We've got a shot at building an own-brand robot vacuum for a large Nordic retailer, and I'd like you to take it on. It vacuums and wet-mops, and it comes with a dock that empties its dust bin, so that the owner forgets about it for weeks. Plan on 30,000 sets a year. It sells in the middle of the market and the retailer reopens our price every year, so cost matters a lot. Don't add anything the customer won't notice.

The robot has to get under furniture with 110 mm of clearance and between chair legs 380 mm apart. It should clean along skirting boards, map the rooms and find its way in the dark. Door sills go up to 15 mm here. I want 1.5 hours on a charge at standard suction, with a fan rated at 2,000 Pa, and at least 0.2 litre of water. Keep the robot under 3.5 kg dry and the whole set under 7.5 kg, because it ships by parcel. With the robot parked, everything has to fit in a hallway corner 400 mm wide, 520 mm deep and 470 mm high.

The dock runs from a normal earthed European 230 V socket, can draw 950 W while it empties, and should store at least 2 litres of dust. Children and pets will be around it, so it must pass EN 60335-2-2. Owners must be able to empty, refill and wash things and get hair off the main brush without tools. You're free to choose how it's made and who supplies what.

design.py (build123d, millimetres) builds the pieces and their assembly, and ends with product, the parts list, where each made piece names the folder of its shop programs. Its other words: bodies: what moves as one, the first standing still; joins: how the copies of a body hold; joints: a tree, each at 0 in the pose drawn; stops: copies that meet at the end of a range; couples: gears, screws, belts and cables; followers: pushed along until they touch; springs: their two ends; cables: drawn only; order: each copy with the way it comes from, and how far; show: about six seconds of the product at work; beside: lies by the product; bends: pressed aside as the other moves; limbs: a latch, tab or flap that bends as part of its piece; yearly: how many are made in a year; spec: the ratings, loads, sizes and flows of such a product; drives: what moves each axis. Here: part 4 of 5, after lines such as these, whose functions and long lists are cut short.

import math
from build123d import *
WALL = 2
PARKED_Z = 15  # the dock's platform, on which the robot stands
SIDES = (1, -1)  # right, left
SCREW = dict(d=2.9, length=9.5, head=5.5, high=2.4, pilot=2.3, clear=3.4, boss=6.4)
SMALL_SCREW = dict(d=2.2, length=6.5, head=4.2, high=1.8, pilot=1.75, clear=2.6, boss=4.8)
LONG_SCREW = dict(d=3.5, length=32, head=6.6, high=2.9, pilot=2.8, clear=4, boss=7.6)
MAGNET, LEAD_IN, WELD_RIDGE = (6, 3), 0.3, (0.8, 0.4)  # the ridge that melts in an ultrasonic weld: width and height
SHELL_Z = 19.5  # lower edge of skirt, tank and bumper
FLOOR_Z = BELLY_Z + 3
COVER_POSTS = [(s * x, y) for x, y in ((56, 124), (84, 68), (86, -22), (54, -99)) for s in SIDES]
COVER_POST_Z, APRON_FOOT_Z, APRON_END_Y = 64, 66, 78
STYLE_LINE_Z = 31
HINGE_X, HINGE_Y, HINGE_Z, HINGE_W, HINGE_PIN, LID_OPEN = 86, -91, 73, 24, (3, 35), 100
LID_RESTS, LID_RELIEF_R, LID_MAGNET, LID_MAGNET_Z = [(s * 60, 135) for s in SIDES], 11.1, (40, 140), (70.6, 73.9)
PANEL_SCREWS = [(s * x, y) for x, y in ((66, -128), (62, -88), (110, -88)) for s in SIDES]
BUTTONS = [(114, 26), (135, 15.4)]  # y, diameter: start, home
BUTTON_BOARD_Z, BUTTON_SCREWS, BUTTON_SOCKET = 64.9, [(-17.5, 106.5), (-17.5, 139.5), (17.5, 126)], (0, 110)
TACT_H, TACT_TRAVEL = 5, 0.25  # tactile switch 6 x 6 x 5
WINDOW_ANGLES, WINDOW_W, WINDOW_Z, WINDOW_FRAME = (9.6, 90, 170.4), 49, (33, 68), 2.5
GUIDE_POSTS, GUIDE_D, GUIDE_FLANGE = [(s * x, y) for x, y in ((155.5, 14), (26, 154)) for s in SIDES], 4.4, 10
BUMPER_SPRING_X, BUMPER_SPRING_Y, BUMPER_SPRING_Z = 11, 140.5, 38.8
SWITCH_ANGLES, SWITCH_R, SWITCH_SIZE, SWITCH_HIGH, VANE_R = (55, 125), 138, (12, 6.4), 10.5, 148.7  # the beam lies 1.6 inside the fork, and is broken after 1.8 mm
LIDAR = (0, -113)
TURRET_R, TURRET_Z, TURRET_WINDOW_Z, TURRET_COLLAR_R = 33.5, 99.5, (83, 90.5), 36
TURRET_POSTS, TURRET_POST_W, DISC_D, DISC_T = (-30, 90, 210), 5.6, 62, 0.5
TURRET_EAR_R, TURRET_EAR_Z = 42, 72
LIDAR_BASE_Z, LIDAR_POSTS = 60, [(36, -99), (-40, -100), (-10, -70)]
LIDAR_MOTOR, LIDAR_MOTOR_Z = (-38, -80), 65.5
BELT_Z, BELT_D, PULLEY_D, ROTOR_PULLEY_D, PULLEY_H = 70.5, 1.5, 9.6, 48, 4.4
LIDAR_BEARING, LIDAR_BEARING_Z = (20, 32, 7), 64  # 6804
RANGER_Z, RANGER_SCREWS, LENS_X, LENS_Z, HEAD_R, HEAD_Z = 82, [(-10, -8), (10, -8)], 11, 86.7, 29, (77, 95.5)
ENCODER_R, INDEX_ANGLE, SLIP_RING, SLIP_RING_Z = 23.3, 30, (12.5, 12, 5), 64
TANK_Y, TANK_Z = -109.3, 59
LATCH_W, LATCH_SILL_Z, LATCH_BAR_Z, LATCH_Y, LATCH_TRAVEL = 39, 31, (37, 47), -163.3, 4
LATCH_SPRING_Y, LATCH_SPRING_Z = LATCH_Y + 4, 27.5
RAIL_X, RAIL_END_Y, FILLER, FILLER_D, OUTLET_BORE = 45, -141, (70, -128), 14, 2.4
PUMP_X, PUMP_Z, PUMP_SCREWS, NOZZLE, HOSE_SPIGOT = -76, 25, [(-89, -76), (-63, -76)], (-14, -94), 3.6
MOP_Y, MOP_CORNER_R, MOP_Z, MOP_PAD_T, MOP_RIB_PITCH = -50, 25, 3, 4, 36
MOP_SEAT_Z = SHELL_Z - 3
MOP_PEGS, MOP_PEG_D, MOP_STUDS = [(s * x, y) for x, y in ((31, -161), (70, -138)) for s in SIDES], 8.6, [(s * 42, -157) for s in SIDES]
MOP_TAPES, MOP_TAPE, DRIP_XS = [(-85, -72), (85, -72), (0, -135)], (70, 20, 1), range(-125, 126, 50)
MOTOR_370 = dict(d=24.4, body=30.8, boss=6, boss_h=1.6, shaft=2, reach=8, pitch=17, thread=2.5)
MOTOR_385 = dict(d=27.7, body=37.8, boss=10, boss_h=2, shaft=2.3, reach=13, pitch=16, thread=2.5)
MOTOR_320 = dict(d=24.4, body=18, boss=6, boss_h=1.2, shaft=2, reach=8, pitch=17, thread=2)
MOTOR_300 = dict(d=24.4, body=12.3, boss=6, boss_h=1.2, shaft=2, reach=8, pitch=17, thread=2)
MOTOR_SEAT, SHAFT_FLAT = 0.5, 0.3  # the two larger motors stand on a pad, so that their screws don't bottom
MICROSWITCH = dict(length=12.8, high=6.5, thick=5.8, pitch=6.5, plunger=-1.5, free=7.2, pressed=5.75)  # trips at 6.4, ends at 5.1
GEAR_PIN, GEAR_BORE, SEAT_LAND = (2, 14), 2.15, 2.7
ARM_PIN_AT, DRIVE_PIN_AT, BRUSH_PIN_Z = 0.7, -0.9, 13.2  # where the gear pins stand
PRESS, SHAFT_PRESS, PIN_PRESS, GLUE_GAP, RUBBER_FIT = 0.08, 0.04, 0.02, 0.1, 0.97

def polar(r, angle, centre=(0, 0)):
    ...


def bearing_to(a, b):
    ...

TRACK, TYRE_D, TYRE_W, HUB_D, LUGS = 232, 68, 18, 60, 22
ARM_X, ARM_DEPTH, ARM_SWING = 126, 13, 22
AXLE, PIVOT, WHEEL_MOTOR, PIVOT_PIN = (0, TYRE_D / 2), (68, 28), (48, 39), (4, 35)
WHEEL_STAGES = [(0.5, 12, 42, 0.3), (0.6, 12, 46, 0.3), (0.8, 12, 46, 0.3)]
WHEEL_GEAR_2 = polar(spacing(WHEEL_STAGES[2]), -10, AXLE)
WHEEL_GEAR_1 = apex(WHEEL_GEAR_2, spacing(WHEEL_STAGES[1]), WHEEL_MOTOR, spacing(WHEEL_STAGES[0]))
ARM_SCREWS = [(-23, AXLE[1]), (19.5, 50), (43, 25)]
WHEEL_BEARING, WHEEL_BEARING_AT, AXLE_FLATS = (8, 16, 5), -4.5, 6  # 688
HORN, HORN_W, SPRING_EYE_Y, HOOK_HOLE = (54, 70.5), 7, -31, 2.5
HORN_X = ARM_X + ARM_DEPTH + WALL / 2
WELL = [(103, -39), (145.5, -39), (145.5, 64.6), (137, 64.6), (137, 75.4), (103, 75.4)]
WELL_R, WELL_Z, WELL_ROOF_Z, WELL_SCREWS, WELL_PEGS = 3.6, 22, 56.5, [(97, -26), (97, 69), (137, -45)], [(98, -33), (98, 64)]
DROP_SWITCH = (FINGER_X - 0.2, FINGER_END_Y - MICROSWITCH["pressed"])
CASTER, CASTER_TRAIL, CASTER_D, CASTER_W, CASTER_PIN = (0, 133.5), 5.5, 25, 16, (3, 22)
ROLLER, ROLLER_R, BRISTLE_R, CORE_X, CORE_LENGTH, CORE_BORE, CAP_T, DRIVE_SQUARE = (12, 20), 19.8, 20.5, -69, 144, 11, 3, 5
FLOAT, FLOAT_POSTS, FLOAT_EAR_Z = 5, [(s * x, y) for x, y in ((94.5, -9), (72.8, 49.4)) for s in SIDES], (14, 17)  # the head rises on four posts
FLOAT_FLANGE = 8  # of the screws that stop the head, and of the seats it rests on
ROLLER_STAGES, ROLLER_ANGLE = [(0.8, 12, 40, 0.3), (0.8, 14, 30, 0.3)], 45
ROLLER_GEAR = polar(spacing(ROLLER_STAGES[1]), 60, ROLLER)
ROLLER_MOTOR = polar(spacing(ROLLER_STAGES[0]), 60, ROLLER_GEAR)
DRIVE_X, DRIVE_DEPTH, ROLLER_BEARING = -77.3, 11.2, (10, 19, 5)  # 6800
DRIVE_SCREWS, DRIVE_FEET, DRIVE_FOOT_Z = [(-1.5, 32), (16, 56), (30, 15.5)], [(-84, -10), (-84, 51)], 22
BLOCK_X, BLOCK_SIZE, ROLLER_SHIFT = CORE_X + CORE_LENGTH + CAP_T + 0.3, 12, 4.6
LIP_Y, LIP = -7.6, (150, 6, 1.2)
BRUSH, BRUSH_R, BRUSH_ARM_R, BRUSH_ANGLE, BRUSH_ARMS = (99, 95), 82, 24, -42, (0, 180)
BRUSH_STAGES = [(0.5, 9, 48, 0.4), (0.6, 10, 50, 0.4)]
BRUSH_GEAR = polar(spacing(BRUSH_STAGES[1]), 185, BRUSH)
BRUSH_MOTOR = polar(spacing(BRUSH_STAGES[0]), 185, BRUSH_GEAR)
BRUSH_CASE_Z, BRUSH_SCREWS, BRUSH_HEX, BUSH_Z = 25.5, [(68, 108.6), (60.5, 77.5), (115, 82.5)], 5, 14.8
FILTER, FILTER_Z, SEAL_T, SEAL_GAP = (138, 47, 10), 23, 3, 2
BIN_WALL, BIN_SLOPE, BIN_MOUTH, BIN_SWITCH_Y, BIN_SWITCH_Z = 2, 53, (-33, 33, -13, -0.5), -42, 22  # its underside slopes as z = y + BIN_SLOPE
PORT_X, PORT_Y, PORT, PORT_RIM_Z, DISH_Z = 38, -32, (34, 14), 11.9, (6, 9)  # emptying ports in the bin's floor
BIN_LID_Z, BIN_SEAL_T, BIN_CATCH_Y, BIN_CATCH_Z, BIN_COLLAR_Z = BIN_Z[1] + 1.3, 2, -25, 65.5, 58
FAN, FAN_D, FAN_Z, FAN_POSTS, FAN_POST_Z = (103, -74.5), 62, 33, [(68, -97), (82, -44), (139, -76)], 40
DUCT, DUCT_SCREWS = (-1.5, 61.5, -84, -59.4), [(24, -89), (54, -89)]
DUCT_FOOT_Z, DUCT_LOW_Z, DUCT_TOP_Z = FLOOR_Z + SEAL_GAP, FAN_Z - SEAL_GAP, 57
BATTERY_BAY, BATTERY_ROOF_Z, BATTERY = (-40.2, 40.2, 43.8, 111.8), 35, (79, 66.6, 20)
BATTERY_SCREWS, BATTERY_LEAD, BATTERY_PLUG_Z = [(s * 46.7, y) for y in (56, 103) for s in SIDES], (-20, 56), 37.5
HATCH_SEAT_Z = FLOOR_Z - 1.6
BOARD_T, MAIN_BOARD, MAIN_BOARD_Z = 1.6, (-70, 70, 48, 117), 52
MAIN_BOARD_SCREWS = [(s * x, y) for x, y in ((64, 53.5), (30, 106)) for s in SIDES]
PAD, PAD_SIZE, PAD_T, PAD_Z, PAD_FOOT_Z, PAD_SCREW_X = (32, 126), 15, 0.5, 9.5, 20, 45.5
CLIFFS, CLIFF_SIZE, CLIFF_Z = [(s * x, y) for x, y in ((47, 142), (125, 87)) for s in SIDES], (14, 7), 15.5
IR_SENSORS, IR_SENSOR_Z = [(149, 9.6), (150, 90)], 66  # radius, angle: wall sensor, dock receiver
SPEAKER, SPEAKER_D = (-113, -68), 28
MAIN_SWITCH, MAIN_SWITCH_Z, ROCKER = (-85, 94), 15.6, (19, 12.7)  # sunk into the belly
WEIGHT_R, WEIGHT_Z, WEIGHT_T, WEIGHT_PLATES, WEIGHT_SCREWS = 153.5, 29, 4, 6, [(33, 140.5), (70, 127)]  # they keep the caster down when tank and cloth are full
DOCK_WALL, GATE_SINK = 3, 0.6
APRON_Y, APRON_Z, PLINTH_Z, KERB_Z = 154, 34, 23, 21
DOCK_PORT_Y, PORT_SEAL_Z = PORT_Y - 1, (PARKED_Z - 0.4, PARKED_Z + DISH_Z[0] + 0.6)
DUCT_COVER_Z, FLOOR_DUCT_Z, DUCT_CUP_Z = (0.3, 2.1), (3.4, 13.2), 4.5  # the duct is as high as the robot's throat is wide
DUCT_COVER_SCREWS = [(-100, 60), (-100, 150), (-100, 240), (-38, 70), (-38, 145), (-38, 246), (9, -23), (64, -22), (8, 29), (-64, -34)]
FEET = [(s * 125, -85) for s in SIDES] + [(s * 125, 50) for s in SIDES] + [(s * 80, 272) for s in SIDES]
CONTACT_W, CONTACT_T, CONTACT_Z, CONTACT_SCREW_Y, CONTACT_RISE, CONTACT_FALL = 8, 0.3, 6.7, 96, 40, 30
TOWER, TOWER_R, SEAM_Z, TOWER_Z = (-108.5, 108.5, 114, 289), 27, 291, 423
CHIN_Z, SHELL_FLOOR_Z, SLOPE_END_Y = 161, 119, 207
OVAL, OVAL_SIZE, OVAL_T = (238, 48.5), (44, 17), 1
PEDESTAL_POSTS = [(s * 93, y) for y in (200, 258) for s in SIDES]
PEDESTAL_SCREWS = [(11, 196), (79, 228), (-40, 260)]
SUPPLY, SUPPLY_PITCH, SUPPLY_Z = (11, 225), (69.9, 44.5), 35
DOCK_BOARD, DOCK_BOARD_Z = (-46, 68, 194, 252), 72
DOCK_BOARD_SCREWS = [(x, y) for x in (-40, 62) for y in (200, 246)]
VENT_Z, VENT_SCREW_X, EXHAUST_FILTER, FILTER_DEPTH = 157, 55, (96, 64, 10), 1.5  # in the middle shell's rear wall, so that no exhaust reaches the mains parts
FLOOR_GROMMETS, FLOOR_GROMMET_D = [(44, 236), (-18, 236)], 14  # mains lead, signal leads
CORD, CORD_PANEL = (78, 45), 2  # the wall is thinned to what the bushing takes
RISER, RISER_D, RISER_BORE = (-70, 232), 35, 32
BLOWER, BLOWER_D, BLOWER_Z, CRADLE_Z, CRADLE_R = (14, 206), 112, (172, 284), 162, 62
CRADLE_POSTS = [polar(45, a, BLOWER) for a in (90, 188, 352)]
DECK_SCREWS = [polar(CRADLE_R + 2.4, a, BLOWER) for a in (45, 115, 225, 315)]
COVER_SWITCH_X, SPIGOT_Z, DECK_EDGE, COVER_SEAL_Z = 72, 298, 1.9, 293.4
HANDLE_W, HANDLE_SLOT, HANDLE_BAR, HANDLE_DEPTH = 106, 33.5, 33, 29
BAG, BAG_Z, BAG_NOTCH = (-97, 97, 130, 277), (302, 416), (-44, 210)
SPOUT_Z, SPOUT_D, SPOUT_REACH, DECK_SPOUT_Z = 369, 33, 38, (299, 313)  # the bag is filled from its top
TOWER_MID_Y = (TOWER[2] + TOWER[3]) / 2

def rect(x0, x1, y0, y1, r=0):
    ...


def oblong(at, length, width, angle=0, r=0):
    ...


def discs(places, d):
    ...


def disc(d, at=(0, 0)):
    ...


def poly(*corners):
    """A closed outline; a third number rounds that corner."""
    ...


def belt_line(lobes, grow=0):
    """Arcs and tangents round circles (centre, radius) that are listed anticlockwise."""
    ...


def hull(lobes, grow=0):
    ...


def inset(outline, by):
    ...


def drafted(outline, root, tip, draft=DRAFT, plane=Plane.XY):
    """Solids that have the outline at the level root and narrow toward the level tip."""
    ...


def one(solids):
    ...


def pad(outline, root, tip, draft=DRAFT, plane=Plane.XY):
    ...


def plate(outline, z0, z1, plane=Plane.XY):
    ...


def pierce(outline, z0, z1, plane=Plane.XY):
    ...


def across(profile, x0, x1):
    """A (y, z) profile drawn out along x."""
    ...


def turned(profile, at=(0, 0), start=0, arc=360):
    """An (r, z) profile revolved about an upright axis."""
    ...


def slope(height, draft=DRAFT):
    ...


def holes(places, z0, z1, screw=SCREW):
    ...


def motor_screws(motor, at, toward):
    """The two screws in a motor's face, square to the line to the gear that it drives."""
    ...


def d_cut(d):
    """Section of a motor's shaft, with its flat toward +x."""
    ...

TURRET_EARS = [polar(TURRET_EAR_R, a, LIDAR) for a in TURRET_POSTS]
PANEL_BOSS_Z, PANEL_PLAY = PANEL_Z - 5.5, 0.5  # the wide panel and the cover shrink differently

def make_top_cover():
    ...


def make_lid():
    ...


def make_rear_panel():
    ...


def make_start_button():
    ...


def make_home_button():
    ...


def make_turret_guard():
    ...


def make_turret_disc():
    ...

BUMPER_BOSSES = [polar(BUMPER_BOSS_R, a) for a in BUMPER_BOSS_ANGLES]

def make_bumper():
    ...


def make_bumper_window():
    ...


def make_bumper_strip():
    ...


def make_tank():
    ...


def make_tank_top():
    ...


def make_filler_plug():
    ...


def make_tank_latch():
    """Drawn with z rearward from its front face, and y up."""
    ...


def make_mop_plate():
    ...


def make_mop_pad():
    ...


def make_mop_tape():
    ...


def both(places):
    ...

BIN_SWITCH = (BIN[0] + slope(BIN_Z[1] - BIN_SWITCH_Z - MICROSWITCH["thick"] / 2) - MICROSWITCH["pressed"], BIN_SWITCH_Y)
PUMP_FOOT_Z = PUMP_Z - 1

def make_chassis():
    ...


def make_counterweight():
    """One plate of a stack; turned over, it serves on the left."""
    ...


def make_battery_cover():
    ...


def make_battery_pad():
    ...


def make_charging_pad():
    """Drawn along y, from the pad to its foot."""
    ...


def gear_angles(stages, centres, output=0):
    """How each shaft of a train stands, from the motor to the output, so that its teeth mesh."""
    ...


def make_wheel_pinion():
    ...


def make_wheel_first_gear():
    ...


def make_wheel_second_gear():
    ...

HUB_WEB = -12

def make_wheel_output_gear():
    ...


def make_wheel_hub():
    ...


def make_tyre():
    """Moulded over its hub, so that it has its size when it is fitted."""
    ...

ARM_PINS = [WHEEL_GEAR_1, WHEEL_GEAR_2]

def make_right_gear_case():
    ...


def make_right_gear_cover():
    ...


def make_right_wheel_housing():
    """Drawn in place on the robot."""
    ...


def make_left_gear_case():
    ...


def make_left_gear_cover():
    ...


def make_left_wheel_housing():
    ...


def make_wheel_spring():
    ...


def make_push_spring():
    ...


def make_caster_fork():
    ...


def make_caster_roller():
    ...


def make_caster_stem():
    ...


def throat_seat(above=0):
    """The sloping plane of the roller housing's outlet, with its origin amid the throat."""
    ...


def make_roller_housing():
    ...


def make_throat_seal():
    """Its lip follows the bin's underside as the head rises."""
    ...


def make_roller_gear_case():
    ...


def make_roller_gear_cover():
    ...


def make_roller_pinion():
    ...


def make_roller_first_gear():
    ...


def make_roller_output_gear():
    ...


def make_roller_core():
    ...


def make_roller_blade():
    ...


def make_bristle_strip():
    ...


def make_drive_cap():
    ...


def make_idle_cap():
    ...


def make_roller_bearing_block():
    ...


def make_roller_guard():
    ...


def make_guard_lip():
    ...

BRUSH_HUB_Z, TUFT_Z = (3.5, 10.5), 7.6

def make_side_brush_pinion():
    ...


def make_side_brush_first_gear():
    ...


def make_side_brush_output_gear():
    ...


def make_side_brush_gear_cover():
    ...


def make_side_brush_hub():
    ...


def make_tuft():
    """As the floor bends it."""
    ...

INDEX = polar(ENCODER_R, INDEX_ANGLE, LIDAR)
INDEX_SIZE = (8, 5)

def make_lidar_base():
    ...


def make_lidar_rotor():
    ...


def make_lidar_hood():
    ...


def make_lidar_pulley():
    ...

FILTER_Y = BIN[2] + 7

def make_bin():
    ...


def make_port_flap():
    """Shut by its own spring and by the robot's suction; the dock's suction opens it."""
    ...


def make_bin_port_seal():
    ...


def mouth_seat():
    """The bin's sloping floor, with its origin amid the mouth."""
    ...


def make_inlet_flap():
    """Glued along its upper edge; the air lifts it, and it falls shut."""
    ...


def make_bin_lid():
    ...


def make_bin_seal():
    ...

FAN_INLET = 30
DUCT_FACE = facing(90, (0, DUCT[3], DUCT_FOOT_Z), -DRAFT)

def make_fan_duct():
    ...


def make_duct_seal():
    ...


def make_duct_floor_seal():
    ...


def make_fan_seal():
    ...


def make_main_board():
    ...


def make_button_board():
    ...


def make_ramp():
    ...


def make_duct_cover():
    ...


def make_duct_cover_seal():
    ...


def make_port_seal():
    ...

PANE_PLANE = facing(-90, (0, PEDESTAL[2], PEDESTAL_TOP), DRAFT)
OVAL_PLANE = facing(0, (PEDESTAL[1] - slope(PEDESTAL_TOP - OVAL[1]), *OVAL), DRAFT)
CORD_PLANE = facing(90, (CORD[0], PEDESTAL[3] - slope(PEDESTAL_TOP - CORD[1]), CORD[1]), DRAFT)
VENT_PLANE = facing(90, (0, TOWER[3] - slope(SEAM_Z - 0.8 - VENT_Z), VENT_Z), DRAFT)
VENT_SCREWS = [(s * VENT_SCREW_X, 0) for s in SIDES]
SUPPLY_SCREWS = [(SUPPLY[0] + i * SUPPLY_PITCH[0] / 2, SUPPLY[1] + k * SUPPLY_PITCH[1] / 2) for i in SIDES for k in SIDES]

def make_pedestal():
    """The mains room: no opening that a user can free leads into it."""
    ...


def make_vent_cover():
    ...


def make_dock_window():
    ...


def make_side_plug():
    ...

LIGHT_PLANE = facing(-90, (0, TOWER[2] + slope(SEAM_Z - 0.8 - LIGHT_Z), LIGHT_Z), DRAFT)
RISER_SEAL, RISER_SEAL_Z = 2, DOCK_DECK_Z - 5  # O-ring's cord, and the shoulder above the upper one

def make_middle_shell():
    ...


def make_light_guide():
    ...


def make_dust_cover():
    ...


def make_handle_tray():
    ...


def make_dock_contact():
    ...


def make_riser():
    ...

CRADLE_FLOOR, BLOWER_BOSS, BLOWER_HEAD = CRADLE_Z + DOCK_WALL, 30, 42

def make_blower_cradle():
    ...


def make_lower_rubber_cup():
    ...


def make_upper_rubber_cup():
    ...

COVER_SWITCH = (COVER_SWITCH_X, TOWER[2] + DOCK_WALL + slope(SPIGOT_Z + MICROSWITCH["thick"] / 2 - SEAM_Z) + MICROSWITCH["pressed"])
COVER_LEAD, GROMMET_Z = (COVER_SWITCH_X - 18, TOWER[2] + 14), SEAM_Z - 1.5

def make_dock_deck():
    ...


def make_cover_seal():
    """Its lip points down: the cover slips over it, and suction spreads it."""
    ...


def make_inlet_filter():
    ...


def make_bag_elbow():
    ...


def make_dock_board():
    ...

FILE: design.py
# ---------------------------------------------------------------- bought parts

def tapping_screw(size, flange=0):
    r, head, length, high = size["d"] / 2, size["head"] / 2, size["length"], size["high"]
    collar = [(flange / 2, 0), (flange / 2, 0.5), (head, 0.5)] if flange else [(head, 0)]
    with BuildPart() as screw:
        add(turned(poly((0, -length), (0.2 * r, -length), (r, 1.6 * r - length), (r, 0), *collar, (head, 0.55 * high), (0.66 * head, high), (0, high))))
    return screw.part


def machine_screw(d, length):
    with BuildPart() as screw:
        add(turned(poly((0, -length), (0.38 * d, -length), (d / 2, 0.12 * d - length), (d / 2, 0), (d, 0), (d, 0.37 * d), (0.59 * d, 0.82 * d), (0, 0.82 * d))))
    return screw.part


def dowel(d, length):
    with BuildPart() as pin:
        plate(disc(d), 0, length)
        chamfer(pin.edges().filter_by(GeomType.CIRCLE), d / 10)
    return pin.part


def knurled_pin(d, length):
    """Knurled at its lower end."""
    with BuildPart() as pin:
        add(dowel(d, length))
        plate(disc(d + 0.06), 0.45, 2.7)
        pierce([oblong(polar(d / 2, a), 0.25, 0.25, a + 45) for a in range(0, 360, 30)], 0.45, 2.7)
    return pin.part


def ring(outer, inner, z0, z1):
    with BuildPart() as part:
        plate(disc(outer) - disc(inner), z0, z1)
    return part.part


def bearing(size):
    """Inner and outer ring."""
    bore, outside, wide = size
    race = bore + 0.32 * (outside - bore)
    return ring(race, bore, 0, wide), ring(outside, race + 0.4, 0, wide)


def make_magnet():
    with BuildPart() as magnet:
        plate(disc(MAGNET[0]), 0, MAGNET[1])
        chamfer(magnet.edges().filter_by(GeomType.CIRCLE), 0.15)
    return magnet.part


def make_main_switch():
    """Its bezel lies on z = 0."""
    with BuildPart() as switch:
        plate(oblong((0, 0), *ROCKER), -11, 0)
        plate(oblong((0, 0), 21, 15), 0, 2)
        plate(poly((-7.8, 2), (8.3, 2), (8.3, 5.1), (-8.3, 3)), -5, 5, Plane.XZ)
        plate([oblong((s * 3.5, 0), 0.8, 4.8) for s in SIDES], -17.1, -11)
    return switch.part


def make_bush():
    with BuildPart() as bush:
        add(turned(poly((3, -4), (4.7, -4), (5, -3.7), (5, 0), (7, 0), (7, 2), (3, 2))))
    return bush.part


def motor_can(motor, encoder=0):
    """Its face lies on z = 0, with the screw holes along x and the terminals at the tail."""
    tail = -motor["body"]
    with BuildPart() as can:
        plate(disc(motor["d"]), tail, 0)
        chamfer(can.edges().group_by(Axis.Z)[-1], 0.5)
        plate(disc(motor["boss"]), 0, motor["boss_h"])
        if encoder:
            plate(disc(motor["d"] - 2), tail - 1.2, tail)
            plate(disc(12), tail - encoder, tail - 1.2)
        else:
            plate([oblong((s * (motor["d"] / 2 - 3), 0), 0.5, 2) for s in SIDES], tail - 3, tail)
        pierce(disc(motor["shaft"] + 0.06), motor["boss_h"], tail + 1)
        pierce(discs([(s * motor["pitch"] / 2, 0) for s in SIDES], motor["thread"]), 0, -3)
    return can.part


def motor_shaft(motor):
    with BuildPart() as shaft:
        plate(disc(motor["shaft"]), 1.1 - motor["body"], motor["boss_h"] + 0.6)
        plate(d_cut(motor["shaft"]), motor["boss_h"] + 0.6, motor["reach"])
        chamfer(shaft.edges().group_by(Axis.Z)[-1], 0.2)
    return shaft.part


def motor_threads(motor):
    return [{"male": False, "d": motor["thread"], "pitch": 0.45 if motor["thread"] == 2.5 else 0.4, "from": [x, 0, 0], "to": [x, 0, -3]} for x in (s * motor["pitch"] / 2 for s in SIDES)]


def make_switch_case():
    length, high, thick, pitch, plunger = (MICROSWITCH[k] for k in ("length", "high", "thick", "pitch", "plunger"))
    with BuildPart() as case:
        plate(rect(-length / 2, length / 2, -1.5, high - 1.5) - discs([(s * pitch / 2, 0) for s in SIDES], 2), 0, thick)
        plate([rect(x - 0.25, x + 0.25, -5, -1.5) for x in (-5.1, 0, 5.1)], thick / 2 - 0.6, thick / 2 + 0.6)
        pierce(disc(2.1, (plunger, thick / 2)), -1.3, -high, Plane.XZ)
    return case.part


def make_switch_plunger():
    with BuildPart() as plunger:
        plate(disc(2, (MICROSWITCH["plunger"], MICROSWITCH["thick"] / 2)), -2, -MICROSWITCH["pressed"], Plane.XZ)
        fillet(plunger.edges().group_by(Axis.Y)[-1], 0.6)
    return plunger.part


def make_tact_body():
    with BuildPart() as body:
        plate(oblong((0, 0), 6, 6), 0, 3.5)
        plate([oblong((0, s * 2.25), 9, 0.7) for s in SIDES], 0, 0.3)
        pierce(disc(3.7), 3.5, 2.2)
    return body.part


def make_tact_button():
    with BuildPart() as plunger:
        plate(disc(3.5), 2.7, TACT_H)
    return plunger.part


def slotted_sensor(size, gap, floor, high):
    with BuildPart() as sensor:
        plate(oblong((0, 0), *size), 0, high)
        pierce(oblong((0, 0), gap, 20), floor, high)
    return sensor.part


def make_cliff_sensor():
    with BuildPart() as sensor:
        plate(oblong((0, 0), *CLIFF_SIZE), 0, 9)
        pierce([oblong((s * 3, 0), 4, 4) for s in SIDES], 0, 0.6)
    return sensor.part


def make_infrared_sensor():
    """Hangs by its tab from z = 0, and looks along +x."""
    with BuildPart() as sensor:
        plate(rect(-3.5, 7, -6, 6, 1) - disc(SMALL_SCREW["clear"]), -1.5, 0)
        plate(rect(2.8, 7, -6, 6, 1), -14, -1.5)
    return sensor.part


def make_speaker():
    """Its rim lies on z = 0, and the sound goes down."""
    r = SPEAKER_D / 2
    with BuildPart() as speaker:
        add(turned(poly((r - 2, 0), (r, 0), (r, 1.1), (r - 2.3, 1.1), (r - 2.6, 3.1), (6.7, 3.1), (6.7, 5), (0, 5), (0, 1), (5, 1.8), (r - 2, 0.4))))
    return speaker.part


def make_battery():
    with BuildPart() as pack:
        add(across(rect(-BATTERY[1] / 2, BATTERY[1] / 2, 0, BATTERY[2], 2), -BATTERY[0] / 2, BATTERY[0] / 2))
        plate(oblong((BATTERY_LEAD[0], BATTERY_LEAD[1] - sum(BATTERY_BAY[2:]) / 2), 10, 5.6), BATTERY[2], BATTERY_PLUG_Z - FLOOR_Z)  # socket; the lead follows it out through the hatch
    return pack.part


PUMP_Y, PUMP_SPOUT = (-105, -64), (14, -90.5)


def make_pump():
    """Drawn in place: a socket for the tank's outlet at the rear, the spout toward the middle."""
    axis = (PUMP_X, PUMP_Z)
    with BuildPart() as pump:
        plate(disc(17, axis), -PUMP_Y[0], -PUMP_Y[0] - 20, Plane.XZ)
        plate(disc(15.5, axis), -PUMP_Y[0] - 20, -PUMP_Y[1], Plane.XZ)
        plate(hull([(at, 4) for at in PUMP_SCREWS]), PUMP_FOOT_Z, PUMP_FOOT_Z + WALL)
        plate(disc(HOSE_SPIGOT, (PUMP_SPOUT[1], PUMP_Z)), PUMP_X, PUMP_X + PUMP_SPOUT[0], Plane.YZ)
        pierce(disc(5.1, axis), -PUMP_Y[0], -PUMP_Y[0] - 5, Plane.XZ)
        holes(PUMP_SCREWS, PUMP_FOOT_Z, PUMP_FOOT_Z + WALL)
    return pump.part


def make_tank_valve():
    """A duckbill, with its flange on z = 0 and its lips toward +z."""
    with BuildPart() as valve:
        add(turned(poly((0.6, -0.8), (2.6, -0.8), (2.6, 0), (OUTLET_BORE / 2 + 0.1, 0), (OUTLET_BORE / 2 + 0.1, 3), (0.3, 6), (0, 6), (0, 5), (0.6, 3))))
    return valve.part


FAN_H, FAN_NOZZLE = 24, (6, 40, 4, 28)


def make_fan_housing():
    """Drawn from its inlet, which faces down."""
    ears = [(x - FAN[0], y - FAN[1]) for x, y in FAN_POSTS]
    ear_z = FAN_POST_Z - FAN_Z
    with BuildPart() as housing:
        plate([disc(FAN_D), rect(*FAN_NOZZLE)], 0, FAN_H - 5)
        plate(disc(36), FAN_H - 5, FAN_H)
        plate([hull([((0, 0), 9), (at, 4.2)]) - disc(SCREW["clear"], at) for at in ears], ear_z, ear_z + WALL)
        pierce([disc(FAN_D - 4), rect(FAN_NOZZLE[0], FAN_NOZZLE[1] + 1, FAN_NOZZLE[2] + 2, FAN_NOZZLE[3] - 2)], 2.2, FAN_H - 6.5)
        pierce(disc(FAN_INLET - 2), 0, 3)
        pierce(disc(3.06), 10, FAN_H - 1)
    return housing.part


def impeller(d, eye, z0, z1, blades):
    plate(disc(d), z1 - 1.2, z1)
    plate([oblong(polar((d + eye) / 4 - 2, a), (d - eye) / 2, 1, a + 35) for a in range(0, 360, 360 // blades)], z0, z1 - 1.2)


def make_fan_impeller():
    with BuildPart() as wheel:
        impeller(FAN_D - 10, 24, 3, FAN_H - 8, 9)
        plate(disc(3), FAN_H - 10, FAN_H - 1.1)
    return wheel.part


def make_blower_stator():
    """Drawn upright with its inlet on top; the air leaves through the motor's frame."""
    high = BLOWER_Z[1] - BLOWER_Z[0]
    shell, r = high - BLOWER_HEAD, BLOWER_D / 2
    with BuildPart() as stator:
        add(turned(poly((4.03, 0), (BLOWER_BOSS / 2, 0), (BLOWER_BOSS / 2, 10), (36, 14), (38, shell), (r, shell + 6), (r, high), (18, high), (18, high - 1), (r - 1, high - 1),
                        (r - 1, shell + 8), (30, shell + 2), (22, shell - 12), (22, 22), (4.03, 12))))
        plate([oblong((0, 0), 80, 5, a) - disc(8.06) for a in (45, 135)], shell, shell + 6)  # bridge of the upper bearing
        pierce([oblong((0, 0), 90, 12, a) - disc(24) for a in (0, 90)], 15, 28)
    return stator.part


def make_blower_rotor():
    high = BLOWER_Z[1] - BLOWER_Z[0]
    with BuildPart() as rotor:
        plate(disc(8), 1, high - 14)
        plate(disc(40), 26, high - BLOWER_HEAD - 10)
        impeller(BLOWER_D - 14, 36, high - 3, high - 14, 9)
    return rotor.part


def make_ranger():
    with BuildPart() as ranger:
        plate(rect(-18, 18, -13, 8, 2) - discs(RANGER_SCREWS, SMALL_SCREW["clear"]), RANGER_Z, RANGER_Z + 1.2)
        plate(rect(-17, 17, -2, 12, 2), RANGER_Z + 0.6, RANGER_Z + 10)
        plate(discs([(s * LENS_X, LENS_Z) for s in SIDES], 7), -10, -22, Plane.XZ)
    return ranger.part


def make_slip_ring_stator():
    with BuildPart() as stator:
        plate(disc(SLIP_RING[0]), 0, SLIP_RING[1])
        pierce(disc(SLIP_RING[2] + 0.06), SLIP_RING[1], 2)
    return stator.part


def make_slip_ring_rotor():
    with BuildPart() as rotor:
        plate(disc(SLIP_RING[2]), 2.05, HEAD_Z[0] + WALL - SLIP_RING_Z)
    return rotor.part


def make_belt():
    path = belt_line([(LIDAR, ROTOR_PULLEY_D / 2), (LIDAR_MOTOR, PULLEY_D / 2)])
    with BuildPart() as belt:
        sweep(Plane(path @ 0, z_dir=path % 0) * disc(BELT_D), path)
    return belt.part


def pleated(size):
    """A filter in its frame, standing on z = 0, with the air along y."""
    wide, high, thick = size
    count = int((wide - 4) / 6)
    with BuildPart() as panel:
        plate(oblong((0, 0), wide, thick), 0, high)
        pleats = [poly((x - 2.2, s * thick / 2), (x + 2.2, s * thick / 2), (x, -s * (thick / 2 - 1.5))) for s in SIDES for x in ((k - (count - 1) / 2) * 6 + s * 1.5 for k in range(1, count - 1))]
        pierce(pleats, 2, high - 2)
    return panel.part


def make_bag():
    (x0, x1, y0, y1), (x, y), collar = BAG, BAG_NOTCH, (RISER[1], SPOUT_Z)
    outline = poly((x0, y0, 20), (x1, y0, 20), (x1, y1, 20), (x, y1, 10), (x, y, 2), (x0, y, 10))
    dent = lambda by: drafted(oblong((0, TOWER_MID_Y), HANDLE_W + 14 + 2 * by, 2 * HANDLE_SLOT + HANDLE_BAR + 14 + 2 * by, r=6), TOWER_Z - HANDLE_DEPTH - 1 - by, TOWER_Z, 0)
    with BuildPart() as bag:
        add(one(drafted(outline, *BAG_Z, 0)).cut(*dent(0)))
        add(one(drafted(inset(outline, 1), BAG_Z[0] + 1, BAG_Z[1] - 1, 0)).cut(*dent(1)), mode=Mode.SUBTRACT)
        plate(oblong(collar, 42, 44, r=3), x - 2, x + 0.5, Plane.YZ)
        pierce(disc(RUBBER_FIT * SPOUT_D, collar), x - 2, x + 1.5, Plane.YZ)
    return bag.part


def make_supply():
    """Mains end toward +x."""
    with BuildPart() as supply:
        plate(oblong((0, 0), 76.2, 50.8) - discs([(x - SUPPLY[0], y - SUPPLY[1]) for x, y in SUPPLY_SCREWS], 3.2), 0, BOARD_T)
        plate(oblong((-7, 0), 21, 28), BOARD_T, 25)
        plate([disc(13, (12, 10)), oblong((20, -10), 10, 12), discs([(-24, -9), (-24, 9)], 8.4)], BOARD_T, 19)
        plate([oblong((s * 34.6, 0), 6, 12) for s in SIDES], BOARD_T, 11)
    return supply.part


def make_cord_bush():
    with BuildPart() as bush:
        add(turned(poly((3, -9.6), (5.1, -9.6), (6.5, -CORD_PANEL - 0.1), (5.9, -CORD_PANEL - 0.1), (5.9, 0), (7.5, 0), (7.5, 6.4, 0.8), (3, 6.4))))
        pierce([rect(-9, 9, s * 5.3, s * 9) for s in SIDES], -10, 0)
    return bush.part


def make_grommet():
    """Its groove takes a 1.5 panel that lies on z = 0; the lead is pushed through its skin."""
    with BuildPart() as grommet:
        add(turned(poly((0.95, -1.5), (4, -1.5, 0.8), (4, 0), (2.5, 0), (2.5, 1.5), (4, 1.5), (4, 3, 0.8), (1.5, 3), (1.5, -1), (0.95, -1))))
    return grommet.part


def make_floor_grommet():
    """Slit, so that it goes round a lead with its plug; its skin closes on the cores"""
    r, skin = FLOOR_GROMMET_D / 2, 2.4
    with BuildPart() as grommet:
        add(turned(poly((skin, -1.5), (r + 2.5, -1.5, 0.8), (r + 2.5, 0), (r, 0), (r, DOCK_WALL), (r + 2.5, DOCK_WALL), (r + 2.5, DOCK_WALL + 1.5, 0.8), (r - 1.5, DOCK_WALL + 1.5), (r - 1.5, -0.7), (skin, -0.7))))
    return grommet.part


def make_riser_seal():
    with BuildPart() as seal:
        Torus((RISER_D + RISER_SEAL) / 2, RISER_SEAL / 2)
    return seal.part


def make_plug():
    """CEE 7/17, lying along x with its pins toward -x."""
    with BuildPart() as plug:
        plate(disc(36.5, (0, 18.25)), 0, 18, Plane.YZ)
        pad(oblong((0, 18.25), 30, 18, r=6), 18, 46, 8, Plane.YZ)
        plate(discs([(s * 9.5, 18.25) for s in SIDES], 4.8), -19, 0, Plane.YZ)
    return plug.part


def make_foot():
    with BuildPart() as foot:
        add(turned(poly((0, -3), (4.2, -3), (5, 0), (0, 0))))
    return foot.part


def make_lamp():
    with BuildPart() as lamp:
        add(turned(poly((0, 0), (1.9, 0), (1.9, 1), (1.5, 1), (1.5, 5.2, 1.45), (0, 5.2))))
        plate([oblong((s * 1.25, 0), 0.5, 0.5) for s in SIDES], -4, 0)
    return lamp.part


# ---------------------------------------------------------------- places

def up(at=(0, 0), z=0, angle=0, way=1, floor=PARKED_Z):
    """An upright place on the robot; way -1 turns the piece upside down."""
    return Plane((*at, floor + z), x_dir=(*polar(1, angle), 0), z_dir=(0, 0, way)).location


def down(at, z, angle=0):
    return up(at, z, angle, -1)


def on_dock(at=(0, 0), z=0, angle=0, way=1):
    return up(at, z, angle, way, 0)


def sideways(way, x, at=(0, 0), angle=0):
    """A place whose z lies across the robot, at (y, z)."""
    return Plane((x, at[0], PARKED_Z + at[1]), x_dir=(0, *polar(1, angle)), z_dir=(way, 0, 0)).location


def on_arm(side, at=(0, 0), depth=0, angle=0, way=1):
    return sideways(side * way, side * (ARM_X + depth), at, angle)


def on_drive(at=(0, 0), depth=0, angle=0):
    return sideways(-1, DRIVE_X - depth, at, angle)


def forward(x, y, z):
    return Plane((x, y, PARKED_Z + z), x_dir=(1, 0, 0), z_dir=(0, 1, 0)).location


PARKED = up()
WHEEL_ANGLES = gear_angles(WHEEL_STAGES, [WHEEL_MOTOR, WHEEL_GEAR_1, WHEEL_GEAR_2, AXLE])
ROLLER_ANGLES = gear_angles(ROLLER_STAGES, [ROLLER_MOTOR, ROLLER_GEAR, ROLLER], ROLLER_ANGLE)
BRUSH_ANGLES = gear_angles(BRUSH_STAGES, [BRUSH_MOTOR, BRUSH_GEAR, BRUSH], BRUSH_ANGLE)
SWITCH_PLACES = [down(DROP_SWITCH, WELL_ROOF_Z + WALL + MICROSWITCH["thick"], 180), up((-DROP_SWITCH[0], DROP_SWITCH[1]), WELL_ROOF_Z + WALL),
                 up(BIN_SWITCH, BIN_SWITCH_Z, -90), on_dock(COVER_SWITCH, SPIGOT_Z, 180)]
SWITCH_STROKE = MICROSWITCH["free"] - MICROSWITCH["pressed"]
PLUNGER_PLACES = [place * Pos(0, out) for place, out in zip(SWITCH_PLACES, (SWITCH_STROKE, SWITCH_STROKE, 0, 0))]
SPRING_PLACES = [forward(s * BUMPER_SPRING_X, BUMPER_SPRING_Y, BUMPER_SPRING_Z) for s in SIDES] + [up((0, LATCH_SPRING_Y), LATCH_SPRING_Z)]
LAMP_PLACE = LIGHT_PLANE.offset(-DOCK_WALL - 8).location
CORD_PLACE = CORD_PLANE.offset(CORD_PANEL - DOCK_WALL).location
VENT_PLACE = VENT_PLANE.location
BUMPER_SWITCH_PLACES = [Plane((*polar(SWITCH_R, a), PARKED_Z + SHELL_Z + WALL / 2), x_dir=(0, 0, 1), z_dir=(*polar(1, a), 0)).location for a in SWITCH_ANGLES]
WEIGHT_PLACES = [up(z=WEIGHT_Z + WEIGHT_T * (k + (s < 0)), angle=90 - 90 * s, way=s) for k in range(WEIGHT_PLATES) for s in SIDES]
WEIGHT_TOP = WEIGHT_Z + WEIGHT_T * WEIGHT_PLATES
PLUG = (-70, 345)

if __name__ == "__main__":
    screw, small_screw, gear_pin, axle_pin = tapping_screw(SCREW), tapping_screw(SMALL_SCREW), dowel(*GEAR_PIN), knurled_pin(*CASTER_PIN)
    motor_screw, small_motor_screw = machine_screw(2.5, 5), machine_screw(2, 4)
    guide_screw, float_screw = tapping_screw(SMALL_SCREW, GUIDE_FLANGE), tapping_screw(SMALL_SCREW, FLOAT_FLANGE)
    wheel_inner, wheel_outer = bearing(WHEEL_BEARING)
    roller_inner, roller_outer = bearing(ROLLER_BEARING)
    lidar_inner, lidar_outer = bearing(LIDAR_BEARING)
    wheel_motor, wheel_shaft, wheel_pinion = motor_can(MOTOR_370, 4), motor_shaft(MOTOR_370), make_wheel_pinion()
    first_gear, second_gear, output_gear = make_wheel_first_gear(), make_wheel_second_gear(), make_wheel_output_gear()
    hub, tyre, wheel_spring, push_spring, pivot_pin = make_wheel_hub(), make_tyre(), make_wheel_spring(), make_push_spring(), knurled_pin(*PIVOT_PIN)
    blade, bristles, tuft, window, hinge_pin = make_roller_blade(), make_bristle_strip(), make_tuft(), make_bumper_window(), dowel(*HINGE_PIN)
    switch_case, switch_plunger, tact_body, tact_button = make_switch_case(), make_switch_plunger(), make_tact_body(), make_tact_button()
    cliff_sensor, bumper_switch, infrared_sensor = make_cliff_sensor(), slotted_sensor(SWITCH_SIZE, 3.2, 3.4, SWITCH_HIGH), make_infrared_sensor()
    charging_pad, contact, foot, tape = make_charging_pad(), make_dock_contact(), make_foot(), make_mop_tape()
    port_seal, port_flap, bin_port_seal, riser_seal, floor_grommet = make_port_seal(), make_port_flap(), make_bin_port_seal(), make_riser_seal(), make_floor_grommet()
    counterweight, long_screw, magnet = make_counterweight(), tapping_screw(LONG_SCREW), make_magnet()
    assembly = Compound(children=[
        on_dock() * make_ramp(),  # Ramp-1
        on_dock() * make_duct_cover(),  # Duct cover-1
        on_dock(z=DUCT_COVER_Z[1]) * make_duct_cover_seal(),  # Duct cover seal-1
        *[on_dock(at, DUCT_CUP_Z - 1.6, way=-1) * small_screw for at in DUCT_COVER_SCREWS],  # Duct cover screw
        *[on_dock((s * PORT_X, DOCK_PORT_Y), PORT_SEAL_Z[0]) * port_seal for s in SIDES],  # Port seal
        *[on_dock((s * PAD[0], 0)) * contact for s in SIDES],  # Dock contact
        *[on_dock((s * PAD[0], CONTACT_SCREW_Y), CONTACT_Z, way=-1) * small_screw for s in SIDES],  # Contact screw
        *[on_dock(at, 3) * foot for at in FEET],  # Foot
        on_dock() * make_pedestal(),  # Pedestal-1
        *[on_dock(at, PLINTH_Z + DOCK_WALL) * screw for at in PEDESTAL_SCREWS],  # Pedestal screw
        PANE_PLANE.location * make_dock_window(),  # Dock window-1
        OVAL_PLANE.offset(-OVAL_T).location * make_side_plug(),  # Side plug-1
        on_dock(SUPPLY, SUPPLY_Z) * make_supply(),  # Power supply-1
        *[on_dock(at, SUPPLY_Z + BOARD_T) * screw for at in SUPPLY_SCREWS],  # Supply screw
        on_dock(z=DOCK_BOARD_Z) * make_dock_board(),  # Dock board-1
        *[on_dock(at, DOCK_BOARD_Z + BOARD_T) * screw for at in DOCK_BOARD_SCREWS],  # Dock board screw
        VENT_PLACE * Pos(0, -EXHAUST_FILTER[1] / 2, -FILTER_DEPTH - EXHAUST_FILTER[2] / 2) * Rot(-90, 0, 0) * pleated(EXHAUST_FILTER),  # Exhaust filter-1
        VENT_PLACE * make_vent_cover(),  # Vent cover-1
        *[VENT_PLACE * Pos(*at, WALL) * small_screw for at in VENT_SCREWS],  # Vent cover screw
        CORD_PLACE * make_cord_bush(),  # Cord bushing-1
        on_dock(PLUG) * make_plug(),  # Mains plug-1
        on_dock() * make_middle_shell(),  # Middle shell-1
        *[on_dock(at, SHELL_FLOOR_Z + DOCK_WALL) * screw for at in PEDESTAL_POSTS],  # Shell screw
        LIGHT_PLANE.location * make_light_guide(),  # Light guide-1
        LAMP_PLACE * make_lamp(),  # Status lamp-1
        on_dock(RISER, PLINTH_Z) * make_riser(),  # Riser-1
        *[on_dock(RISER, z) * riser_seal for z in (RISER_SEAL_Z - RISER_SEAL / 2, SHELL_FLOOR_Z + DOCK_WALL + RISER_SEAL / 2)],  # Riser seal
        *[on_dock(at, SHELL_FLOOR_Z) * floor_grommet for at in FLOOR_GROMMETS],  # Floor grommet
        on_dock() * make_blower_cradle(),  # Blower cradle-1
        *[on_dock(at, CRADLE_FLOOR) * screw for at in CRADLE_POSTS],  # Cradle screw
        on_dock(BLOWER) * make_lower_rubber_cup(),  # Lower rubber cup-1
        on_dock(BLOWER, BLOWER_Z[0]) * make_blower_stator(),  # Blower stator-1
        on_dock(BLOWER, BLOWER_Z[0]) * make_blower_rotor(),  # Blower rotor-1
        on_dock(BLOWER) * make_upper_rubber_cup(),  # Upper rubber cup-1
        on_dock() * make_dock_deck(),  # Dock deck-1
        *[on_dock(at, SEAM_Z) * screw for at in DECK_SCREWS],  # Deck screw
        on_dock(z=COVER_SEAL_Z) * make_cover_seal(),  # Cover seal-1
        on_dock(COVER_LEAD, GROMMET_Z) * make_grommet(),  # Lead grommet-1
        on_dock(BLOWER, SEAM_Z) * make_inlet_filter(),  # Inlet filter-1
        Plane.XZ.offset(-RISER[1]).location * Pos(RISER[0], SPOUT_Z) * make_bag_elbow(),  # Bag elbow-1
        on_dock() * make_bag(),  # Dust bag-1
        on_dock() * make_dust_cover(),  # Dust cover-1
        on_dock() * make_handle_tray(),  # Handle tray-1

        PARKED * make_chassis(),  # Chassis-1
        PARKED * make_top_cover(),  # Top cover-1
        *[down(at, COVER_POST_Z - WALL) * screw for at in COVER_POSTS],  # Top cover screw
        PARKED * make_rear_panel(),  # Rear panel-1
        *[down(at, PANEL_BOSS_Z - 1.5) * small_screw for at in PANEL_SCREWS],  # Panel screw
        PARKED * make_lid(),  # Lid-1
        *[sideways(1, s * HINGE_X - HINGE_PIN[1] / 2, (HINGE_Y, HINGE_Z)) * hinge_pin for s in SIDES],  # Hinge pin
        *[up(LID_MAGNET, z) * magnet for z in LID_MAGNET_Z],  # Lid magnet
        up((0, BUTTONS[0][0])) * make_start_button(),  # Start button-1
        up((0, BUTTONS[1][0])) * make_home_button(),  # Home button-1
        up(z=BUTTON_BOARD_Z) * make_button_board(),  # Button board-1
        *[down(at, BUTTON_BOARD_Z) * small_screw for at in BUTTON_SCREWS],  # Button board screw
        *[up((0, y), BUTTON_BOARD_Z + BOARD_T) * tact_body for y, _ in BUTTONS],  # Tactile switch
        *[up((0, y), BUTTON_BOARD_Z + BOARD_T) * tact_button for y, _ in BUTTONS],  # Tactile switch plunger
        *[up(polar(r, a), IR_SENSOR_Z, a) * infrared_sensor for r, a in IR_SENSORS],  # Infrared sensor
        *[down(polar(r, a), IR_SENSOR_Z - 1.5) * small_screw for r, a in IR_SENSORS],  # Sensor screw
        up(LIDAR) * make_turret_guard(),  # Turret guard-1
        up(LIDAR, TURRET_Z - DISC_T) * make_turret_disc(),  # Turret disc-1
        *[up(at, TURRET_EAR_Z + 1.6) * small_screw for at in TURRET_EARS],  # Turret screw

        PARKED * make_bumper(),  # Bumper-1
        *[up(angle=a) * window for a in WINDOW_ANGLES],  # Bumper window
        PARKED * make_bumper_strip(),  # Bumper strip-1
        *[down(at, STYLE_LINE_Z - 1.6) * small_screw for at in BUMPER_BOSSES],  # Bumper screw
        *[up(at, SHELL_Z + WALL + 0.3) * guide_screw for at in GUIDE_POSTS],  # Guide screw
        *[place * push_spring for place in SPRING_PLACES],  # Push spring
        *[place * bumper_switch for place in BUMPER_SWITCH_PLACES],  # Bumper switch
        *[up(at, CLIFF_Z, bearing_to((0, 0), at) + 90) * cliff_sensor for at in CLIFFS],  # Cliff sensor
        *[place * switch_case for place in SWITCH_PLACES],  # Microswitch
        *[place * switch_plunger for place in PLUNGER_PLACES],  # Microswitch plunger
        up(SPEAKER, FLOOR_Z + 1) * make_speaker(),  # Speaker-1
        down(MAIN_SWITCH, MAIN_SWITCH_Z) * make_main_switch(),  # Main switch-1
        *[place * counterweight for place in WEIGHT_PLACES],  # Counterweight
        *[up(at, WEIGHT_TOP) * long_screw for at in both(WEIGHT_SCREWS)],  # Counterweight screw
        *[up((s * PAD[0], PAD[1]), angle=-90 * s) * charging_pad for s in SIDES],  # Charging pad
        *[up((s * PAD_SCREW_X, PAD[1]), PAD_FOOT_Z + PAD_T) * small_screw for s in SIDES],  # Pad screw
        up(z=MAIN_BOARD_Z) * make_main_board(),  # Main board-1
        *[up(at, MAIN_BOARD_Z + BOARD_T) * screw for at in MAIN_BOARD_SCREWS],  # Main board screw

        up((0, sum(BATTERY_BAY[2:]) / 2), FLOOR_Z) * make_battery(),  # Battery-1
        down((0, sum(BATTERY_BAY[2:]) / 2 + 6), BATTERY_ROOF_Z) * make_battery_pad(),  # Battery pad-1
        PARKED * make_battery_cover(),  # Battery cover-1
        *[down(at, HATCH_SEAT_Z) * screw for at in BATTERY_SCREWS],  # Battery cover screw

        PARKED * make_right_wheel_housing(),  # Right wheel housing-1
        PARKED * make_left_wheel_housing(),  # Left wheel housing-1
        *[up(at, WELL_Z + WALL) * screw for at in both(WELL_SCREWS)],  # Wheel housing screw
        *[sideways(s, s * (WELL[0][0] - 0.5), PIVOT) * pivot_pin for s in SIDES],  # Pivot pin
        *[forward(s * HORN_X, SPRING_EYE_Y + HOOK_HOLE / 2, HORN[1]) * wheel_spring for s in SIDES],  # Wheel spring
        on_arm(1) * make_right_gear_case(),  # Right gear case-1
        on_arm(-1) * make_left_gear_case(),  # Left gear case-1
        on_arm(1) * make_right_gear_cover(),  # Right gear cover-1
        on_arm(-1) * make_left_gear_cover(),  # Left gear cover-1
        *[on_arm(s, at, ARM_DEPTH + WALL) * small_screw for at in ARM_SCREWS for s in SIDES],  # Gear cover screw
        *[on_arm(s, WHEEL_MOTOR, -MOTOR_SEAT, bearing_to(WHEEL_MOTOR, WHEEL_GEAR_1) + 90) * wheel_motor for s in SIDES],  # Wheel motor
        *[on_arm(s, WHEEL_MOTOR, -MOTOR_SEAT, WHEEL_ANGLES[0]) * wheel_shaft for s in SIDES],  # Wheel motor shaft
        *[on_arm(s, at, WALL) * motor_screw for at in motor_screws(MOTOR_370, WHEEL_MOTOR, WHEEL_GEAR_1) for s in SIDES],  # Wheel motor screw
        *[on_arm(s, WHEEL_MOTOR, 2.5, WHEEL_ANGLES[0]) * wheel_pinion for s in SIDES],  # Wheel pinion
        *[on_arm(s, at, ARM_PIN_AT) * gear_pin for at in ARM_PINS for s in SIDES],  # Wheel gear pin
        *[on_arm(s, WHEEL_GEAR_1, 0, WHEEL_ANGLES[1]) * first_gear for s in SIDES],  # Wheel first gear
        *[on_arm(s, WHEEL_GEAR_2, 0, WHEEL_ANGLES[2]) * second_gear for s in SIDES],  # Wheel second gear
        *[on_arm(s, AXLE) * output_gear for s in SIDES],  # Wheel output gear
        *[on_arm(s, AXLE, WHEEL_BEARING_AT) * wheel_inner for s in SIDES],  # Wheel bearing inner ring
        *[on_arm(s, AXLE, WHEEL_BEARING_AT) * wheel_outer for s in SIDES],  # Wheel bearing outer ring
        *[on_arm(s, AXLE) * hub for s in SIDES],  # Wheel hub
        *[on_arm(s, AXLE, TRACK / 2 - ARM_X) * tyre for s in SIDES],  # Tyre
        *[on_arm(s, AXLE, HUB_WEB - WALL, way=-1) * screw for s in SIDES],  # Hub screw

        up(CASTER) * make_caster_fork(),  # Caster fork-1
        up(CASTER) * make_caster_stem(),  # Caster stem-1
        sideways(-1, CASTER_PIN[1] / 2, (CASTER[1] - CASTER_TRAIL, CASTER_D / 2)) * axle_pin,  # Caster pin-1
        sideways(1, 0, (CASTER[1] - CASTER_TRAIL, CASTER_D / 2)) * make_caster_roller(),  # Caster roller-1

        PARKED * make_roller_housing(),  # Roller housing-1
        *[up(at, FLOAT_EAR_Z[1] + FLOAT) * float_screw for at in FLOAT_POSTS],  # Roller housing screw
        PARKED * throat_seat().location * make_throat_seal(),  # Throat seal-1
        on_drive() * make_roller_gear_case(),  # Roller gear case-1
        *[up(at, DRIVE_FOOT_Z + WALL) * screw for at in DRIVE_FEET],  # Roller gear case screw
        on_drive() * make_roller_gear_cover(),  # Roller gear cover-1
        *[on_drive(at, DRIVE_DEPTH + 1.8) * small_screw for at in DRIVE_SCREWS],  # Roller gear cover screw
        on_drive(ROLLER_MOTOR, -WALL - MOTOR_SEAT, bearing_to(ROLLER_MOTOR, ROLLER_GEAR) + 90) * motor_can(MOTOR_385),  # Roller motor-1
        on_drive(ROLLER_MOTOR, -WALL - MOTOR_SEAT, ROLLER_ANGLES[0]) * motor_shaft(MOTOR_385),  # Roller motor shaft-1
        *[on_drive(at) * motor_screw for at in motor_screws(MOTOR_385, ROLLER_MOTOR, ROLLER_GEAR)],  # Roller motor screw
        on_drive(ROLLER_MOTOR, 6.2, ROLLER_ANGLES[0]) * make_roller_pinion(),  # Roller pinion-1
        on_drive(ROLLER_GEAR, DRIVE_PIN_AT) * gear_pin,  # Roller gear pin-1
        on_drive(ROLLER_GEAR, 0, ROLLER_ANGLES[1]) * make_roller_first_gear(),  # Roller first gear-1
        on_drive(ROLLER, 0, ROLLER_ANGLE) * make_roller_output_gear(),  # Roller output gear-1
        on_drive(ROLLER, WALL - ROLLER_BEARING[2]) * roller_inner,  # Roller bearing inner ring-1
        on_drive(ROLLER, WALL - ROLLER_BEARING[2]) * roller_outer,  # Roller bearing outer ring-1
        sideways(1, CORE_X, ROLLER, ROLLER_ANGLE) * make_roller_core(),  # Roller core-1
        *[sideways(1, CORE_X + 0.2, ROLLER, ROLLER_ANGLE + a) * blade for a in (0, 180)],  # Roller blade
        *[sideways(1, CORE_X + 0.2, ROLLER, ROLLER_ANGLE + a) * bristles for a in (90, 270)],  # Bristle strip
        sideways(1, CORE_X, ROLLER, ROLLER_ANGLE) * make_drive_cap(),  # Drive cap-1
        sideways(-1, CORE_X + CORE_LENGTH, ROLLER, ROLLER_ANGLE) * make_idle_cap(),  # Idle cap-1
        sideways(1, CORE_X + CORE_LENGTH - 8, ROLLER) * axle_pin,  # Roller pin-1
        sideways(1, BLOCK_X, ROLLER) * make_roller_bearing_block(),  # Roller bearing block-1
        PARKED * make_roller_guard(),  # Roller guard-1
        forward(3, LIP_Y - LIP[2], LIP[1] / 2 + 0.3) * make_guard_lip(),  # Guard lip-1

        up(BRUSH, BUSH_Z) * make_bush(),  # Side brush bush-1
        up(BRUSH, 0, BRUSH_ANGLE) * make_side_brush_output_gear(),  # Side brush output gear-1
        up(BRUSH_GEAR, BRUSH_PIN_Z) * gear_pin,  # Side brush gear pin-1
        up(BRUSH_GEAR, 0, BRUSH_ANGLES[1]) * make_side_brush_first_gear(),  # Side brush first gear-1
        up(BRUSH_MOTOR, 21.5, BRUSH_ANGLES[0]) * make_side_brush_pinion(),  # Side brush pinion-1
        PARKED * make_side_brush_gear_cover(),  # Side brush gear cover-1
        *[up(at, BRUSH_CASE_Z + WALL) * small_screw for at in BRUSH_SCREWS],  # Side brush cover screw
        down(BRUSH_MOTOR, BRUSH_CASE_Z + WALL, bearing_to(BRUSH_MOTOR, BRUSH_GEAR) + 90) * motor_can(MOTOR_320),  # Side brush motor-1
        down(BRUSH_MOTOR, BRUSH_CASE_Z + WALL, BRUSH_ANGLES[0]) * motor_shaft(MOTOR_320),  # Side brush motor shaft-1
        *[down(at, BRUSH_CASE_Z) * small_motor_screw for at in motor_screws(MOTOR_320, BRUSH_MOTOR, BRUSH_GEAR)],  # Side brush motor screw
        up(BRUSH, 0, BRUSH_ANGLE) * make_side_brush_hub(),  # Side brush hub-1
        *[up(BRUSH, 0, BRUSH_ANGLE + a) * tuft for a in BRUSH_ARMS],  # Side brush tuft
        down(BRUSH, BRUSH_HUB_Z[0] + 1) * small_screw,  # Side brush screw-1

        PARKED * make_lidar_base(),  # Lidar base-1
        *[up(at, LIDAR_BASE_Z + WALL) * screw for at in LIDAR_POSTS],  # Lidar base screw
        up(LIDAR_MOTOR, LIDAR_MOTOR_Z, bearing_to(LIDAR_MOTOR, LIDAR) + 90) * motor_can(MOTOR_300),  # Lidar motor-1
        up(LIDAR_MOTOR, LIDAR_MOTOR_Z) * motor_shaft(MOTOR_300),  # Lidar motor shaft-1
        *[up(at, LIDAR_MOTOR_Z + WALL) * small_motor_screw for at in motor_screws(MOTOR_300, LIDAR_MOTOR, LIDAR)],  # Lidar motor screw
        up(LIDAR_MOTOR) * make_lidar_pulley(),  # Lidar pulley-1
        up(z=BELT_Z) * make_belt(),  # Lidar belt-1
        up(LIDAR, LIDAR_BEARING_Z) * lidar_inner,  # Lidar bearing inner ring-1
        up(LIDAR, LIDAR_BEARING_Z) * lidar_outer,  # Lidar bearing outer ring-1
        up(LIDAR, SLIP_RING_Z) * make_slip_ring_stator(),  # Slip ring stator-1
        up(LIDAR, SLIP_RING_Z) * make_slip_ring_rotor(),  # Slip ring rotor-1
        up(INDEX, LIDAR_BASE_Z, INDEX_ANGLE) * slotted_sensor(INDEX_SIZE, 3, 4.8, 7.8),  # Lidar encoder-1
        up(LIDAR) * make_lidar_rotor(),  # Lidar rotor-1
        up(LIDAR) * make_ranger(),  # Laser ranging module-1
        *[up((LIDAR[0] + x, LIDAR[1] + y), RANGER_Z + 1.2) * small_screw for x, y in RANGER_SCREWS],  # Ranging module screw
        up(LIDAR) * make_lidar_hood(),  # Lidar hood-1

        PARKED * make_bin(),  # Bin-1
        PARKED * make_bin_lid(),  # Bin lid-1
        up(z=BIN_LID_Z - BIN_SEAL_T) * make_bin_seal(),  # Bin seal-1
        up((0, FILTER_Y + FILTER[2] / 2), FILTER_Z) * pleated(FILTER),  # Bin filter-1
        PARKED * mouth_seat().location * make_inlet_flap(),  # Inlet flap-1
        *[up((s * PORT_X, 0)) * port_flap for s in SIDES],  # Port flap
        *[up((s * PORT_X, 0), DISH_Z[1]) * bin_port_seal for s in SIDES],  # Bin port seal
        up(z=FLOOR_Z) * make_duct_floor_seal(),  # Duct floor seal-1
        PARKED * make_fan_duct(),  # Fan duct-1
        *[up(at, DUCT_LOW_Z) * screw for at in DUCT_SCREWS],  # Duct screw
        PARKED * DUCT_FACE.location * make_duct_seal(),  # Duct seal-1
        up(FAN, DUCT_LOW_Z) * make_fan_seal(),  # Fan seal-1
        up(FAN, FAN_Z) * make_fan_housing(),  # Fan housing-1
        up(FAN, FAN_Z) * make_fan_impeller(),  # Fan impeller-1
        *[up(at, FAN_POST_Z + WALL) * screw for at in FAN_POSTS],  # Fan screw

        PARKED * make_pump(),  # Water pump-1
        *[up(at, PUMP_FOOT_Z + WALL) * screw for at in PUMP_SCREWS],  # Pump screw
        PARKED * make_tank(),  # Tank-1
        forward(PUMP_X, TANK_Y - 2.2 - slope(TANK_Z - WALL - WELD_RIDGE[1] - PUMP_Z), PUMP_Z) * make_tank_valve(),  # Tank valve-1
        PARKED * make_tank_top(),  # Tank top-1
        up(FILLER, TANK_Z - 1.8) * make_filler_plug(),  # Filler plug-1
        PARKED * Plane.XZ.offset(-LATCH_Y).location * make_tank_latch(),  # Tank latch-1
        PARKED * make_mop_plate(),  # Mop plate-1
        *[up(at, MOP_SEAT_Z, way=way) * magnet for way in SIDES for at in MOP_PEGS],  # Mop magnet
        *[up(at, MOP_Z) * tape for at in MOP_TAPES],  # Hook-and-loop tape
        up(z=MOP_Z - MOP_PAD_T) * make_mop_pad(),  # Mop pad-1
    ])


# ---------------------------------------------------------------- product

GREY, DECK_GREY, BLACK, SMOKE, NATURAL = "#4c4c4e plastic", "#38383a plastic", "#1c1c1d plastic", "#30373e plastic", "#e8e6df plastic"
